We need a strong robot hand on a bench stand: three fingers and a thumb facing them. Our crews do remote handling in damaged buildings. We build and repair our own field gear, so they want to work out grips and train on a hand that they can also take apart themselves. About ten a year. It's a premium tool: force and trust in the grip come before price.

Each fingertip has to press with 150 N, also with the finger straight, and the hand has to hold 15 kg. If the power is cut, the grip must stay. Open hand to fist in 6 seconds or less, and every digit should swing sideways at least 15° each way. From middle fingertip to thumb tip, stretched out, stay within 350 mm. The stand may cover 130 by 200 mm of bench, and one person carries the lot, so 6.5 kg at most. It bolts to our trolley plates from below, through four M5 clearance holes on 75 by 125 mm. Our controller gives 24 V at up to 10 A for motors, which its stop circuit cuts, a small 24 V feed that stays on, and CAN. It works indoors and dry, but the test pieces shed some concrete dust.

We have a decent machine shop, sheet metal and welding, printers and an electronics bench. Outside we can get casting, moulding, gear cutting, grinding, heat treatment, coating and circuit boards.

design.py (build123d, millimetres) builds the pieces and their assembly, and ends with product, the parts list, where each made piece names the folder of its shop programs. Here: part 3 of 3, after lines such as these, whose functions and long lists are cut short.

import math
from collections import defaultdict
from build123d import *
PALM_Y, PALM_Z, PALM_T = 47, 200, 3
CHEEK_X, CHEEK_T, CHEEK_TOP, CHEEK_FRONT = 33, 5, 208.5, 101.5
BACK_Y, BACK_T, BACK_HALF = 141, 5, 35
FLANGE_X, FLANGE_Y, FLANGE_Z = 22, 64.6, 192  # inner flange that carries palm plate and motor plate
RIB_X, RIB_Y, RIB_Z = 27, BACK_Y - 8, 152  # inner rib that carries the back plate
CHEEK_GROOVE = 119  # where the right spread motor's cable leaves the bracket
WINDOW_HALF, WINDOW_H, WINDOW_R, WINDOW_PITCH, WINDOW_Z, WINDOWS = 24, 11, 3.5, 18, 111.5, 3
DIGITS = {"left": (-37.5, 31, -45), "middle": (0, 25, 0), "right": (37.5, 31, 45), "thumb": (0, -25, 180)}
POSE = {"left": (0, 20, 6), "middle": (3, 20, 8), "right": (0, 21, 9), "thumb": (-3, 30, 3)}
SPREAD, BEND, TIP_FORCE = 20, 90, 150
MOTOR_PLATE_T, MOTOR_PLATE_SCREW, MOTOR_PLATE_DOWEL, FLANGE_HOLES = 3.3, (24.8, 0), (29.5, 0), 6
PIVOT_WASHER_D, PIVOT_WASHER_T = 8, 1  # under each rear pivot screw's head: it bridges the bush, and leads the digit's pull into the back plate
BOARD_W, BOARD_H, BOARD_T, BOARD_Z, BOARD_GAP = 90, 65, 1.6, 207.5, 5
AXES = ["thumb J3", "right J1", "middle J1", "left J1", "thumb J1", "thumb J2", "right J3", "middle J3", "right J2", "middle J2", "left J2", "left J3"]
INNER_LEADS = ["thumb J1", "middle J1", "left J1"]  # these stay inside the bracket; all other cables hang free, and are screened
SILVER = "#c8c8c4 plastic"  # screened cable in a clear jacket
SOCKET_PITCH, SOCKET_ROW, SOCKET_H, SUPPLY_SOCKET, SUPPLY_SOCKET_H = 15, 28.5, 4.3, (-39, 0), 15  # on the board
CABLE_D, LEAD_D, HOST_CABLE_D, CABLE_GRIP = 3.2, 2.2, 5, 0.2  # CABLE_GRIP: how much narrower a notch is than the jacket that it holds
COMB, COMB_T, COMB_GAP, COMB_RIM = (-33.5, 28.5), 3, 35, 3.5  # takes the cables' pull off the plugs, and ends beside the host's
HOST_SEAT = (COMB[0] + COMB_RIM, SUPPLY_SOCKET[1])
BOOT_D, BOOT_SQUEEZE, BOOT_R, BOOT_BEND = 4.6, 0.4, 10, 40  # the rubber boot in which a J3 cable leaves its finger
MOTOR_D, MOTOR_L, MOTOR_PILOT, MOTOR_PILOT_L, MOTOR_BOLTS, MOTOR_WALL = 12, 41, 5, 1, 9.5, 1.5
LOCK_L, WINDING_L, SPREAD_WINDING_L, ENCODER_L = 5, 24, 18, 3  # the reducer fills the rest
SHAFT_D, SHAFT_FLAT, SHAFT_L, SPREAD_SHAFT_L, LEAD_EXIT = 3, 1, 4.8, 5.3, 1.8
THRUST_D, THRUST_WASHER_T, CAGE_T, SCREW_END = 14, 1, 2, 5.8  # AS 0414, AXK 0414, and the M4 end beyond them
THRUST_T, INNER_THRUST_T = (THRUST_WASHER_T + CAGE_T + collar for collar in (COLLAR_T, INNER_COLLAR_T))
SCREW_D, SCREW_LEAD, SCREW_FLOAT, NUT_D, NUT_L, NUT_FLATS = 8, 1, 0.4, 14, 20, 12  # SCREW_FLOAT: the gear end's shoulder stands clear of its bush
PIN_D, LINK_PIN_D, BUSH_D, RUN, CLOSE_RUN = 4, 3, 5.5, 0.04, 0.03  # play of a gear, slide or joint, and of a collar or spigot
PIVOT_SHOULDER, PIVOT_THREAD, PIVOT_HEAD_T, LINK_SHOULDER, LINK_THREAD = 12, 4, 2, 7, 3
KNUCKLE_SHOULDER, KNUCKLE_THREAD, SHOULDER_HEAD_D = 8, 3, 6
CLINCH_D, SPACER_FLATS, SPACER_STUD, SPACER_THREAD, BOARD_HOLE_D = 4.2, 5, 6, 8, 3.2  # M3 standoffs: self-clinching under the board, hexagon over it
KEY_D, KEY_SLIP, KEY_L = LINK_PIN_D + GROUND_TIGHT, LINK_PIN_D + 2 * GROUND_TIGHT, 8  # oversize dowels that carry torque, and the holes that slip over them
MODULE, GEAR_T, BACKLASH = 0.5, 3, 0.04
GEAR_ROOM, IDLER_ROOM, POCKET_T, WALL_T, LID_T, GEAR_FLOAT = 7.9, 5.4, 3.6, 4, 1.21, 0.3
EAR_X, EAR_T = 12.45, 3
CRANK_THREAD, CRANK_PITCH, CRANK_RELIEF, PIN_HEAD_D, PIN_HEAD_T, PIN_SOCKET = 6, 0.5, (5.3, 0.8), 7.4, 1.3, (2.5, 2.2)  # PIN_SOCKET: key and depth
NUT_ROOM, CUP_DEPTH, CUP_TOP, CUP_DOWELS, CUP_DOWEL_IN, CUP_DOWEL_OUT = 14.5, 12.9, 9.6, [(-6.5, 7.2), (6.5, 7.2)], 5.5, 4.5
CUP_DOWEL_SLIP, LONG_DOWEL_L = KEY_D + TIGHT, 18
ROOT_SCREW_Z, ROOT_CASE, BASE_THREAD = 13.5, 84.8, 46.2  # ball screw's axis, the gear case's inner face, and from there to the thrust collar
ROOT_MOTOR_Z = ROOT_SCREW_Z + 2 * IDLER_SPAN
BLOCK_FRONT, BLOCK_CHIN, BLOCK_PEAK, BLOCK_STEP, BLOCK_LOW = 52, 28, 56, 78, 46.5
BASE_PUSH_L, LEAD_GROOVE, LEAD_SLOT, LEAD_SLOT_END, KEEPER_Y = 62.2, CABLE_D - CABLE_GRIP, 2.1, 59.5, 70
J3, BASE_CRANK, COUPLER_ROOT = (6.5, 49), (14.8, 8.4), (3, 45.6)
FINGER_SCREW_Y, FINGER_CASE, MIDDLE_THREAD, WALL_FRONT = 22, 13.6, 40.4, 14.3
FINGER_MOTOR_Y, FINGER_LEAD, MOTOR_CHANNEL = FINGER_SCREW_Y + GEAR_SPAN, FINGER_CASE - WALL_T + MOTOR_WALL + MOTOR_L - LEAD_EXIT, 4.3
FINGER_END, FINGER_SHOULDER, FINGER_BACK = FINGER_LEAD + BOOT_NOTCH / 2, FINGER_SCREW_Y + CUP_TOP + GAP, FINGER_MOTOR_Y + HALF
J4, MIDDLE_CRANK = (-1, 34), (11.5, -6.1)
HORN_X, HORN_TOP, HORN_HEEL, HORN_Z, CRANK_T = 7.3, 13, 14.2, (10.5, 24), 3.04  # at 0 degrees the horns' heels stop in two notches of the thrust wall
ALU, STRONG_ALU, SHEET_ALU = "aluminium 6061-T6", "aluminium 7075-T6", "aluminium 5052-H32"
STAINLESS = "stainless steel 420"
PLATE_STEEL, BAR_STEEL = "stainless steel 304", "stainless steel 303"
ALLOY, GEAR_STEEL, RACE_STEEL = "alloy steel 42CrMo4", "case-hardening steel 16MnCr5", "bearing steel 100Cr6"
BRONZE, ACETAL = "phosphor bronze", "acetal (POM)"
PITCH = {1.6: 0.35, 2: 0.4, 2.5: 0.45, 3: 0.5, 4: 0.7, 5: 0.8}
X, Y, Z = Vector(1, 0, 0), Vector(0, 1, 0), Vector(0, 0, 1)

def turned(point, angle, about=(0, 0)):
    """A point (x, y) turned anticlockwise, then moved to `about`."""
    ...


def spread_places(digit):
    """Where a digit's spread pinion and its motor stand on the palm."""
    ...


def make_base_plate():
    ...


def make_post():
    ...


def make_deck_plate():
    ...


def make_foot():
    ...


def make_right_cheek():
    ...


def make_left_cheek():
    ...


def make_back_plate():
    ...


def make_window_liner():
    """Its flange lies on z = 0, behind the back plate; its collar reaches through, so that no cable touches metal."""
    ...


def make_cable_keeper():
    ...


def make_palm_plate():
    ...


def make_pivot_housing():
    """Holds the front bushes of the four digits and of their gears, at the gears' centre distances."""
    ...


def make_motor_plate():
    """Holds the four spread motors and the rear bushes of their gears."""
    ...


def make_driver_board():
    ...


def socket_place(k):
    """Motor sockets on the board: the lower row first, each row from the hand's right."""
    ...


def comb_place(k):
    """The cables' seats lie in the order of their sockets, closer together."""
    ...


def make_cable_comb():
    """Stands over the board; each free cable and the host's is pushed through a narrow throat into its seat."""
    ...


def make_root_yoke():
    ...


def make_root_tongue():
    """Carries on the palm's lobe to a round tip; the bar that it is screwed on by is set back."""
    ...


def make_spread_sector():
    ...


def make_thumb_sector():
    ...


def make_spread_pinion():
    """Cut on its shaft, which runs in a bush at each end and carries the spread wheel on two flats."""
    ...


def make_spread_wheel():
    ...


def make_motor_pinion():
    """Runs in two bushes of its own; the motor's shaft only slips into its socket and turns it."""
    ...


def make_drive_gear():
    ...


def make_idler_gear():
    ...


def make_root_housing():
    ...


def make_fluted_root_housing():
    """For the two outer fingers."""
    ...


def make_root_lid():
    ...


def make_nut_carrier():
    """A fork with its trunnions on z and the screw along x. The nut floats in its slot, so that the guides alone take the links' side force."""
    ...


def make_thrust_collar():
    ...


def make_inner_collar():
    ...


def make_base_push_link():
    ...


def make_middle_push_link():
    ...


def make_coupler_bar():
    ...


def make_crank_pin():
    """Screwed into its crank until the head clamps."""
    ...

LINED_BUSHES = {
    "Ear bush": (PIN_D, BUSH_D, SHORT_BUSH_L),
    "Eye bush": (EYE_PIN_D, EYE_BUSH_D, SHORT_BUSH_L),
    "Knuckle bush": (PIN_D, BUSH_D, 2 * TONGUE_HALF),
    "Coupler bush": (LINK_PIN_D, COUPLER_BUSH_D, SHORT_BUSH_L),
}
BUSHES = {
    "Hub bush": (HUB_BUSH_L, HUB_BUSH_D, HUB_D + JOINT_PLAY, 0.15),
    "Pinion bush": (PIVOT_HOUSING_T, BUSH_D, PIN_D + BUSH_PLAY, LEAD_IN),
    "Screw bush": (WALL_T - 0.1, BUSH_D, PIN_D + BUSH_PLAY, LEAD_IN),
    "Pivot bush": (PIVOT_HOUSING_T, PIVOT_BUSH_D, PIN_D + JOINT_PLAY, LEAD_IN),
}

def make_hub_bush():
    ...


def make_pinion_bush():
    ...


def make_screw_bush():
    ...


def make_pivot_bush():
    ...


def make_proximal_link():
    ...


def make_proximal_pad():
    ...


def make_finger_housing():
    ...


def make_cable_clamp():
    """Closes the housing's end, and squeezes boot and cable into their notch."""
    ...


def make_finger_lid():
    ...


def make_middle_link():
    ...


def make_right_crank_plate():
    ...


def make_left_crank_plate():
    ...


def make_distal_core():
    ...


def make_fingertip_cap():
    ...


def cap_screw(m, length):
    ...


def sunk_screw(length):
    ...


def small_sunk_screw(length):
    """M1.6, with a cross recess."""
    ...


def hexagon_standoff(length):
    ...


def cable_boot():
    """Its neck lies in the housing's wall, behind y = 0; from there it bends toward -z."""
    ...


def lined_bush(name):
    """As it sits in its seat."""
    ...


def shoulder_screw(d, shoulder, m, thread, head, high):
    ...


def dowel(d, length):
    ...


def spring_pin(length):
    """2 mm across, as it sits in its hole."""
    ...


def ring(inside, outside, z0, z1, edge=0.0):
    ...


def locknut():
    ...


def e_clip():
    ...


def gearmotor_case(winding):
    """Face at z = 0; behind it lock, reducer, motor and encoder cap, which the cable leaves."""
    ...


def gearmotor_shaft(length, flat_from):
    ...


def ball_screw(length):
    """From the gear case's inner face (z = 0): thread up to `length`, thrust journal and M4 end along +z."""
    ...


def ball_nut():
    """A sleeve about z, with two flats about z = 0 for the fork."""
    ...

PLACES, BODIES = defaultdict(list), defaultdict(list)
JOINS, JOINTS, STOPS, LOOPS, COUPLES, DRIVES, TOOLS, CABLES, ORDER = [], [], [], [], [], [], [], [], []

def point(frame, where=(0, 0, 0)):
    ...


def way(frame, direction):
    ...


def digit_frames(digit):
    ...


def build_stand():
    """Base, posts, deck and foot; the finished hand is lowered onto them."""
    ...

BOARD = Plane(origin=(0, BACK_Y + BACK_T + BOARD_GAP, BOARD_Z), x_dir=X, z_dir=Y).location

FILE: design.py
def lay_cables():
    """Each cable runs from its motor's cap to its socket on the board; those that hang free are clamped near the motor and held in the comb."""
    frames = {digit: digit_frames(digit) for digit in DIGITS}
    free = lambda *points, body="frame": [[body, list(p)] for p in points]
    comb, liner = BOARD_T + COMB_GAP + COMB_T / 2, BACK_Y + BACK_T / 2

    def on(body, frame, where, direction):
        return [body, point(frame, where), way(frame, direction.normalized())]

    def lay(axis, *through):
        k, hangs = AXES.index(axis), axis not in INNER_LEADS
        held, plug = on("frame", BOARD, (*comb_place(k), comb), -Z), on("frame", BOARD, (*socket_place(k), BOARD_T + SOCKET_H), -Z)
        CABLES.append({"d": CABLE_D if hangs else LEAD_D, "finish": SILVER if hangs else "black rubber", "through": [*through, *[held] * hangs, plug]})

    loops = {  # each is long enough for J2 at 90 degrees, and its first stretch swings with J1; the thumb's slack hangs behind the liner
        "left": free((-91, 108, 268), (-86, 128, 252), body="left root") + free((-83, 162, 234), (-83, 200, 220), (-72, 236, 212), (-45, 245, 218), (-31, 220, 232)),
        "middle": free((22, 112, 302), (50, 131, 287), body="middle root") + free((86, 151, 279), (108, 171, 253), (90, 194, 226), (50, 214, 220), (20, 210, 231)),
        "right": free((96, 108, 260), body="right root") + free((101, 138, 226), (96, 162, 194), (70, 184, 175), (43, 204, 170), (26, 216, 186), (25, 211, 224)),
        "thumb": free((3, 109, 102)) + [on("frame", Pos(), (8, liner, WINDOW_Z - 1.7), Y)] + free((7, 180, 96), (9, 218, 90), (18, 243, 120), (21, 234, 161), (25, 210, 177)),
    }
    behind = {
        "left": free((-59, 174, 254), (-46, 204, 248), (-24, 206, 239)), "middle": free((-13, 174, 262), (-25, 200, 263), (-22, 217, 251), (-12, 206, 238)),
        "right": free((52, 174, 254), (31, 204, 250), (8, 206, 240)), "thumb": free((-8, 170, 112), (-17, 197, 124), (-26, 211, 150), (-30, 206, 172)),
    }
    outside = free((45, 119, 204), (49, 119, 195), (55, 121, 179), (62, 131, 156), (67, 143, 129), (57, 165, 126), (38, 190, 144), (18, 212, 163), (14, 205, 177))
    boot, out = turned((0, BOOT_R), -BOOT_BEND, (FINGER_BACK, FINGER_LEAD - BOOT_R)), Vector(0, *turned((1, 0), -BOOT_BEND))
    lead, groove = ROOT_CASE + WALL_T - MOTOR_WALL - MOTOR_L + LEAD_EXIT, BLOCK_PEAK - LEAD_GROOVE / 2
    for digit, (R, P, _, _) in frames.items():
        root, finger = f"{digit} root", f"{digit} proximal"
        lay(f"{digit} J3", *(on(finger, P, (0, y, FINGER_LEAD), Y) for y in (FINGER_MOTOR_Y + MOTOR_D / 2, FINGER_BACK)), on(finger, P, (0, *boot), out), *loops[digit])
        way_out = on("frame", Pos(), (-3, liner, WINDOW_Z + 1.4), 6 * Y - Z) if digit == "thumb" else on(root, R, (0, 102, groove - 9), Y - Z)
        lay(f"{digit} J2", on(root, R, (0, lead, ROOT_MOTOR_Z + MOTOR_D / 2), Z), *(on(root, R, (0, y, groove), Y) for y in (LEAD_SLOT_END, BLOCK_STEP)), way_out, *behind[digit])
        x, z = spread_places(digit)[1]
        cap = on("frame", Pos(), (x, FLANGE_Y + MOTOR_PLATE_T + MOTOR_L, PALM_Z + z), Y)
        if f"{digit} J1" in INNER_LEADS:
            window, beside = {"thumb": (-25, -29.5), "left": (-20, -13), "middle": (20, 13)}[digit]
            lay(f"{digit} J1", cap, *(on("frame", Pos(), (window, BACK_Y + y, BOARD_Z), Y) for y in (-3, 17)), *free((beside, BACK_Y + 31, BOARD_Z - SOCKET_ROW / 2)))
        else:  # both its ends stand still, and it hangs below the finger's sweep
            lay(f"{digit} J1", cap, *(on("frame", Pos(), (x, CHEEK_GROOVE, CHEEK_TOP - LEAD_GROOVE / 2), X) for x in (RIB_X, CHEEK_X, CHEEK_X + CHEEK_T)), *outside)
    CABLES.append({"d": HOST_CABLE_D, "finish": SILVER, "through": [  # to the host
        on("frame", BOARD, (*SUPPLY_SOCKET, BOARD_T + SUPPLY_SOCKET_H), Z), on("frame", BOARD, (*HOST_SEAT, comb), Z),
        *free((-32, 213, 196), (-34, 220, 160), (-26, 212, 105), (-12, 204, 60), (-12, 214, 14)), on("frame", Pos(), (-25, 245, HOST_CABLE_D / 2), Y)]})


def copies(piece, shape):
    return [place * shape for place in PLACES[piece]]


def thread(male, d, start, end, pitch=None):
    return {"male": male, "d": d, "pitch": pitch or PITCH[d], "from": list(start), "to": list(end)}


def made(name, material, finish, **more):
    return {name: {"folder": name.lower().replace(" ", "_"), "material": material, "finish": finish, **more}}


def gearmotor(kind, watts, ratio, grams):
    name = f"brushless gear motor 12 mm 24 V {watts} W, {ratio}:1, with no-back lock and encoder"
    holes = [thread(False, 1.6, (s * MOTOR_BOLTS / 2, 0, 0), (s * MOTOR_BOLTS / 2, 0, -3.5)) for s in (-1, 1)]
    return {f"{kind} gearmotor": {"bought": name, "material": "steel", "finish": "stainless steel", "grams": grams, "threads": holes},
            f"{kind} gearmotor shaft": {"bought": name, "material": "steel", "finish": "steel", "grams": 0.6}}


def ball_screw_set(kind, length, grams):
    name = f"ground ball screw 8 x 1, {length - SCREW_FLOAT:.0f} mm of thread, machined ends, sleeve nut 14 x 20 with two flats and two circuits of 3.7 turns, 3.3 kN static"
    start = length + INNER_THRUST_T + WALL_T + THRUST_T
    return {f"{kind} ball screw": {"bought": name, "material": "steel", "finish": "steel", "grams": grams, "threads": [thread(True, 4, (0, 0, start + SCREW_END), (0, 0, start - 1))]},
            f"{kind} ball nut": {"bought": name, "material": "steel", "finish": "steel", "grams": 15}}


def crank_thread(male, start, end):
    return thread(male, CRANK_THREAD, start, end, CRANK_PITCH)


def shoulder(name, d, length, m, threaded):
    return {name: {"bought": f"precision shoulder screw {d} x {length}, M{m}, low head, hardened and ground, with locking patch", "material": "steel", "finish": "stainless steel",
                   "threads": [thread(True, m, (0, 0, -length), (0, 0, -length - threaded))]}}


def pose(spread, base, middle, thumb):
    wanted = {"left": (spread, base, middle), "middle": (0, base, middle), "right": (-spread, base, middle), "thumb": (*thumb,)}
    return {f"{digit} J{k + 1}": angle - POSE[digit][k] for digit in DIGITS for k, angle in enumerate(wanted[digit])}


if __name__ == "__main__":
    BODIES["frame"] = []
    build_stand()
    lay_cables()
    assembly = Compound(children=[
        *copies("Base plate", make_base_plate()),  # Base plate
        *copies("Post", make_post()),  # Post
        *copies("Deck plate", make_deck_plate()),  # Deck plate
        *copies("Foot", make_foot()),  # Foot
        *copies("Left cheek", make_left_cheek()),  # Left cheek
        *copies("Right cheek", make_right_cheek()),  # Right cheek
        *copies("Back plate", make_back_plate()),  # Back plate
        *copies("Palm plate", make_palm_plate()),  # Palm plate
        *copies("Pivot housing", make_pivot_housing()),  # Pivot housing
        *copies("Motor plate", make_motor_plate()),  # Motor plate
        *copies("Driver board", make_driver_board()),  # Driver board
        *copies("Cable comb", make_cable_comb()),  # Cable comb
        *copies("Window liner", make_window_liner()),  # Window liner
        *copies("Cable keeper", make_cable_keeper()),  # Cable keeper
        *copies("Cable clamp", make_cable_clamp()),  # Cable clamp
        *copies("Root yoke", make_root_yoke()),  # Root yoke
        *copies("Root tongue", make_root_tongue()),  # Root tongue
        *copies("Root housing", make_root_housing()),  # Root housing
        *copies("Fluted root housing", make_fluted_root_housing()),  # Fluted root housing
        *copies("Root lid", make_root_lid()),  # Root lid
        *copies("Spread sector", make_spread_sector()),  # Spread sector
        *copies("Thumb sector", make_thumb_sector()),  # Thumb sector

        *copies("Spread pinion", make_spread_pinion()),  # Spread pinion
        *copies("Spread wheel", make_spread_wheel()),  # Spread wheel
        *copies("Motor pinion", make_motor_pinion()),  # Motor pinion
        *copies("Drive gear", make_drive_gear()),  # Drive gear
        *copies("Idler gear", make_idler_gear()),  # Idler gear
        *copies("Nut carrier", make_nut_carrier()),  # Nut carrier
        *copies("Thrust collar", make_thrust_collar()),  # Thrust collar
        *copies("Inner collar", make_inner_collar()),  # Inner collar
        *copies("Base push link", make_base_push_link()),  # Base push link
        *copies("Middle push link", make_middle_push_link()),  # Middle push link
        *copies("Coupler bar", make_coupler_bar()),  # Coupler bar
        *copies("Crank pin", make_crank_pin()),  # Crank pin
        *copies("Pivot bush", make_pivot_bush()),  # Pivot bush
        *copies("Screw bush", make_screw_bush()),  # Screw bush
        *copies("Hub bush", make_hub_bush()),  # Hub bush
        *copies("Pinion bush", make_pinion_bush()),  # Pinion bush
        *copies("Proximal link", make_proximal_link()),  # Proximal link
        *copies("Proximal pad", make_proximal_pad()),  # Proximal pad
        *copies("Finger housing", make_finger_housing()),  # Finger housing
        *copies("Finger lid", make_finger_lid()),  # Finger lid
        *copies("Middle link", make_middle_link()),  # Middle link
        *copies("Left crank plate", make_left_crank_plate()),  # Left crank plate
        *copies("Right crank plate", make_right_crank_plate()),  # Right crank plate
        *copies("Distal core", make_distal_core()),  # Distal core
        *copies("Fingertip cap", make_fingertip_cap()),  # Fingertip cap
        *copies("Bend gearmotor", gearmotor_case(WINDING_L)),  # Bend gearmotor
        *copies("Bend gearmotor shaft", gearmotor_shaft(SHAFT_L, SHAFT_L - GEAR_T)),  # Bend gearmotor shaft
        *copies("Spread gearmotor", gearmotor_case(SPREAD_WINDING_L)),  # Spread gearmotor
        *copies("Spread gearmotor shaft", gearmotor_shaft(SPREAD_SHAFT_L, MOTOR_PILOT_L)),  # Spread gearmotor shaft
        *copies("Base ball screw", ball_screw(BASE_THREAD)),  # Base ball screw
        *copies("Base ball nut", ball_nut()),  # Base ball nut
        *copies("Middle ball screw", ball_screw(MIDDLE_THREAD)),  # Middle ball screw
        *copies("Middle ball nut", ball_nut()),  # Middle ball nut
        *copies("Thrust bearing seat washer", ring(PIN_D + 0.1, THRUST_D, 0, THRUST_WASHER_T)),  # Thrust bearing seat washer
        *copies("Thrust bearing cage", ring(PIN_D + 0.04, THRUST_D, THRUST_WASHER_T, THRUST_WASHER_T + CAGE_T)),  # Thrust bearing cage
        *copies("Ear bush", lined_bush("Ear bush")),  # Ear bush
        *copies("Eye bush", lined_bush("Eye bush")),  # Eye bush
        *copies("Knuckle bush", lined_bush("Knuckle bush")),  # Knuckle bush
        *copies("Coupler bush", lined_bush("Coupler bush")),  # Coupler bush
        *copies("Cable boot", cable_boot()),  # Cable boot
        *copies("Board spacer", ring(3, CLINCH_D, 0, BACK_T + BOARD_GAP)),  # Board spacer
        *copies("Comb spacer", hexagon_standoff(COMB_GAP)),  # Comb spacer
        *copies("Locknut", locknut()),  # Locknut
        *copies("E-clip", e_clip()),  # E-clip
        *copies("Pivot washer", ring(PIN_D + 0.1, PIVOT_WASHER_D, 0, PIVOT_WASHER_T)),  # Pivot washer
        *copies("Pivot screw", shoulder_screw(PIN_D, PIVOT_SHOULDER, 3, PIVOT_THREAD, SHOULDER_HEAD_D, PIVOT_HEAD_T)),  # Pivot screw
        *copies("Knuckle screw", shoulder_screw(PIN_D, KNUCKLE_SHOULDER, 3, KNUCKLE_THREAD, SHOULDER_HEAD_D, PIN_HEAD_T)),  # Knuckle screw
        *copies("Coupler screw", shoulder_screw(LINK_PIN_D, LINK_SHOULDER, 2, LINK_THREAD, 5, PIN_HEAD_T)),  # Coupler screw
        *copies("Sunk screw M1.6x4", small_sunk_screw(4)),  # Sunk screw M1.6x4
        *copies("Screw M1.6x5", cap_screw(1.6, 5)),  # Screw M1.6x5
        *copies("Screw M1.6x6", cap_screw(1.6, 6)),  # Screw M1.6x6
        *copies("Screw M2x4", cap_screw(2, 4)),  # Screw M2x4
        *copies("Screw M2x6", cap_screw(2, 6)),  # Screw M2x6
        *copies("Sunk screw M2x8", sunk_screw(8)),  # Sunk screw M2x8
        *copies("Screw M2.5x8", cap_screw(2.5, 8)),  # Screw M2.5x8
        *copies("Screw M2.5x14", cap_screw(2.5, 14)),  # Screw M2.5x14
        *copies("Screw M3x8", cap_screw(3, 8)),  # Screw M3x8
        *copies("Screw M3x10", cap_screw(3, 10)),  # Screw M3x10
        *copies("Screw M5x12", cap_screw(5, 12)),  # Screw M5x12
        *copies("Spring pin 2x6", spring_pin(6)),  # Spring pin 2x6
        *copies("Spring pin 2x12", spring_pin(12)),  # Spring pin 2x12
        *copies("Dowel 2x10", dowel(2, 10)),  # Dowel 2x10
        *copies("Oversize dowel", dowel(KEY_D, KEY_L)),  # Oversize dowel
        *copies("Root cup dowel", dowel(KEY_D, CUP_DOWEL_IN + CUP_DOWEL_OUT)),  # Root cup dowel
        *copies("Finger cup dowel", dowel(KEY_D, LONG_DOWEL_L)),  # Finger cup dowel
        *copies("Dowel 3x10", dowel(3, 10)),  # Dowel 3x10
        *copies("Dowel 4x10", dowel(4, 10)),  # Dowel 4x10
        *copies("Dowel 4x16", dowel(4, 16)),  # Dowel 4x16
        *copies("Dowel 4x20", dowel(4, 20)),  # Dowel 4x20
        *copies("Dowel 6x8", dowel(6, 8)),  # Dowel 6x8
    ])

    MATT, HARD, BRIGHT, DARK, WHITE = "aluminium", "#77776f aluminium", "stainless steel", "#5a5a58 steel", "#f1efe6 plastic"
    THRUST = {"bought": "needle thrust bearing AXK 0414 with one washer AS 0414, 4 x 14 x 3", "material": "steel", "finish": "steel"}

    product = {
        "name": "Four-finger high-force robot hand on its stand",
        "yearly": 10,
        "pieces": {
            **made("Base plate", PLATE_STEEL, BRIGHT), **made("Deck plate", PLATE_STEEL, BRIGHT), **made("Post", BAR_STEEL, BRIGHT),
            **made("Foot", ALU, MATT), **made("Left cheek", ALU, MATT), **made("Right cheek", ALU, MATT), **made("Back plate", ALU, MATT),
            **made("Palm plate", STRONG_ALU, MATT), **made("Pivot housing", STRONG_ALU, MATT), **made("Motor plate", STRONG_ALU, MATT),
            **made("Driver board", "FR4", "green"), **made("Cable comb", ACETAL, "black plastic"), **made("Window liner", ACETAL, WHITE),
            **made("Cable keeper", SHEET_ALU, MATT), **made("Cable clamp", ALU, MATT), **made("Root yoke", STRONG_ALU, HARD), **made("Root tongue", STRONG_ALU, MATT),
            **made("Root housing", ALU, MATT), **made("Fluted root housing", ALU, MATT), **made("Root lid", SHEET_ALU, MATT),
            **made("Spread sector", GEAR_STEEL, "steel"), **made("Thumb sector", GEAR_STEEL, "steel"), **made("Spread pinion", GEAR_STEEL, "steel"),
            **made("Spread wheel", GEAR_STEEL, "steel"), **made("Motor pinion", GEAR_STEEL, "steel"), **made("Drive gear", GEAR_STEEL, "steel"), **made("Idler gear", BRONZE, "bronze"),
            **made("Nut carrier", ALLOY, "steel"), **made("Thrust collar", RACE_STEEL, "steel"), **made("Inner collar", RACE_STEEL, "steel"),
            **made("Base push link", STAINLESS, "steel"), **made("Middle push link", STAINLESS, DARK), **made("Coupler bar", STAINLESS, DARK),
            **made("Crank pin", STAINLESS, BRIGHT, threads=[crank_thread(True, (0, 0, -EAR_T), (0, 0, -CRANK_RELIEF[1]))]),
            **{name: made(name, BRONZE, "bronze")[name] for name in BUSHES},
            **made("Proximal link", STAINLESS, BRIGHT, threads=[crank_thread(False, (s * (EAR_X + EAR_T), *BASE_CRANK), (s * EAR_X, *BASE_CRANK)) for s in (-1, 1)]),
            **made("Proximal pad", ACETAL, WHITE), **made("Finger housing", ALU, MATT), **made("Finger lid", SHEET_ALU, MATT), **made("Middle link", STRONG_ALU, HARD),
            **made("Left crank plate", STAINLESS, BRIGHT, threads=[crank_thread(False, (-MIDDLE_CRANK[0], MIDDLE_CRANK[1], CRANK_T), (-MIDDLE_CRANK[0], MIDDLE_CRANK[1], 0))]),
            **made("Right crank plate", STAINLESS, BRIGHT, threads=[crank_thread(False, (*MIDDLE_CRANK, CRANK_T), (*MIDDLE_CRANK, 0))]),
            **made("Distal core", STAINLESS, BRIGHT), **made("Fingertip cap", ACETAL, WHITE),
            **gearmotor("Bend", 11, 125, 27), **gearmotor("Spread", 8, 360, 26),
            **ball_screw_set("Base", BASE_THREAD, 18.5), **ball_screw_set("Middle", MIDDLE_THREAD, 16.5),
            **{name: {"bought": "wrapped plain bush ISO 3547, steel-backed, PTFE-lined, {:g} x {:g} x {:g}".format(*sizes), "material": "steel", "finish": "steel"} for name, sizes in LINED_BUSHES.items()},
            "Pivot washer": {"bought": f"bronze thrust washer {PIN_D} x {PIVOT_WASHER_D} x {PIVOT_WASHER_T}, CuSn8", "material": BRONZE, "finish": "bronze"},
            "Cable boot": {"bought": "angled strain relief boot for 3.2 mm cable", "material": "silicone", "finish": SILVER},
            "Board spacer": {"bought": "STANDOFF M3x10"},
            "Comb spacer": {"bought": "hexagon standoff M3 x 35, male and female, 5 across flats", "material": "aluminium", "finish": MATT,
                            "threads": [thread(True, 3, (0, 0, 0), (0, 0, -SPACER_STUD)), thread(False, 3, (0, 0, COMB_GAP), (0, 0, COMB_GAP - SPACER_THREAD))]},
            "Sunk screw M1.6x4": {"bought": "countersunk screw ISO 7046 M1.6 x 4", "material": "steel", "finish": "stainless steel", "threads": [thread(True, 1.6, (0, 0, -1), (0, 0, -4))]},
            "Thrust bearing seat washer": THRUST, "Thrust bearing cage": {**THRUST, "grams": 0.7},
            "Sunk screw M2x8": {"bought": "ISO10642 M2x8", "finish": "stainless steel"}, "Locknut": {"bought": "ISO10511 M4"}, "E-clip": {"bought": "DIN6799 3.2"},
            **shoulder("Pivot screw", PIN_D, PIVOT_SHOULDER, 3, PIVOT_THREAD), **shoulder("Coupler screw", LINK_PIN_D, LINK_SHOULDER, 2, LINK_THREAD),
            **shoulder("Knuckle screw", PIN_D, KNUCKLE_SHOULDER, 3, KNUCKLE_THREAD),
            **{name: {"bought": "ISO4762 " + name.split()[1], "finish": "stainless steel"} for name in PLACES if name.startswith("Screw M")},
            **{name: {"bought": "slotted spring pin ISO 8752 " + name.split()[2], "material": "steel", "finish": "steel"} for name in PLACES if name.startswith("Spring pin ")},
            **{name: {"bought": f"hardened dowel pin 3 x {length:g}, 0.01 oversize", "material": "steel", "finish": "stainless steel"}
               for name, length in (("Oversize dowel", KEY_L), ("Root cup dowel", CUP_DOWEL_IN + CUP_DOWEL_OUT), ("Finger cup dowel", LONG_DOWEL_L))},
            **{name: {"bought": "hardened dowel pin ISO 8734 " + name.split()[1], "material": "steel", "finish": "stainless steel"} for name in PLACES if name.startswith("Dowel ")},
        },
        "bodies": BODIES,
        # The crank pins and the digits' cap screws in metal take threadlocker, and the bronze bushes, guides and gears take grease
        "joins": JOINS,
        "joints": JOINTS,
        "stops": STOPS,  # steel on hard anodised faces; J2 and J3 are homed against them at reduced current. A degree or two past 90, each fork meets the rim of its cup
        "loops": LOOPS,
        "couples": COUPLES,
        "drives": DRIVES,
        "tools": TOOLS,  # the hand's 15 kg, shared evenly among the digits
        # Rails: +24V from the host, 10 A at most, feeds the twelve drivers through fuse F1 (12 A); the host's stop circuit cuts it, and the locks then hold the grip.
        # VLOGIC, 24 V and 0.1 A from the host through F2 (0.5 A), stays on and makes +3V3 (0.5 A) for the four controllers, CAN, Hall sensors and encoders.
        # Both rails and the CAN pair come in by the host cable at J13. Motor k of AXES, from 1, has driver Uk and socket Jk:
        # three phases (bending 0.6 A rated and 0.9 A peak, spreading 0.5 and 0.7), +3V3, ground, three Hall lines and two encoder lines in one cable. The locks need no current.
        # Controllers U13 to U16 each read the sensors and phase currents of three motors and switch their drivers.
        "cables": CABLES,
        "order": ORDER,
        "show": [
            {"move": pose(-12, 4, 2, (0, 12, 2)), "seconds": 1},
            {"move": pose(18, 25, 10, (12, 25, 10)), "seconds": 1.2},
            {"move": pose(10, 72, 48, (0, 72, 48)), "seconds": 2.9},
            {"move": {f"{digit} J{k}": 0 for digit in DIGITS for k in (1, 2, 3)}, "seconds": 3.2},
        ],
        # Mass: about 2 kg for the hand, and an estimate of 3.2 kg for stand and bracket.
        "spec": {"grams": 5200, "volts": 24, "loads": [
            {"on": TOOLS[1]["on"], "at": TOOLS[1]["at"], "newtons": TIP_FORCE, "way": way(digit_frames("middle")[3], Y)}]},
    }
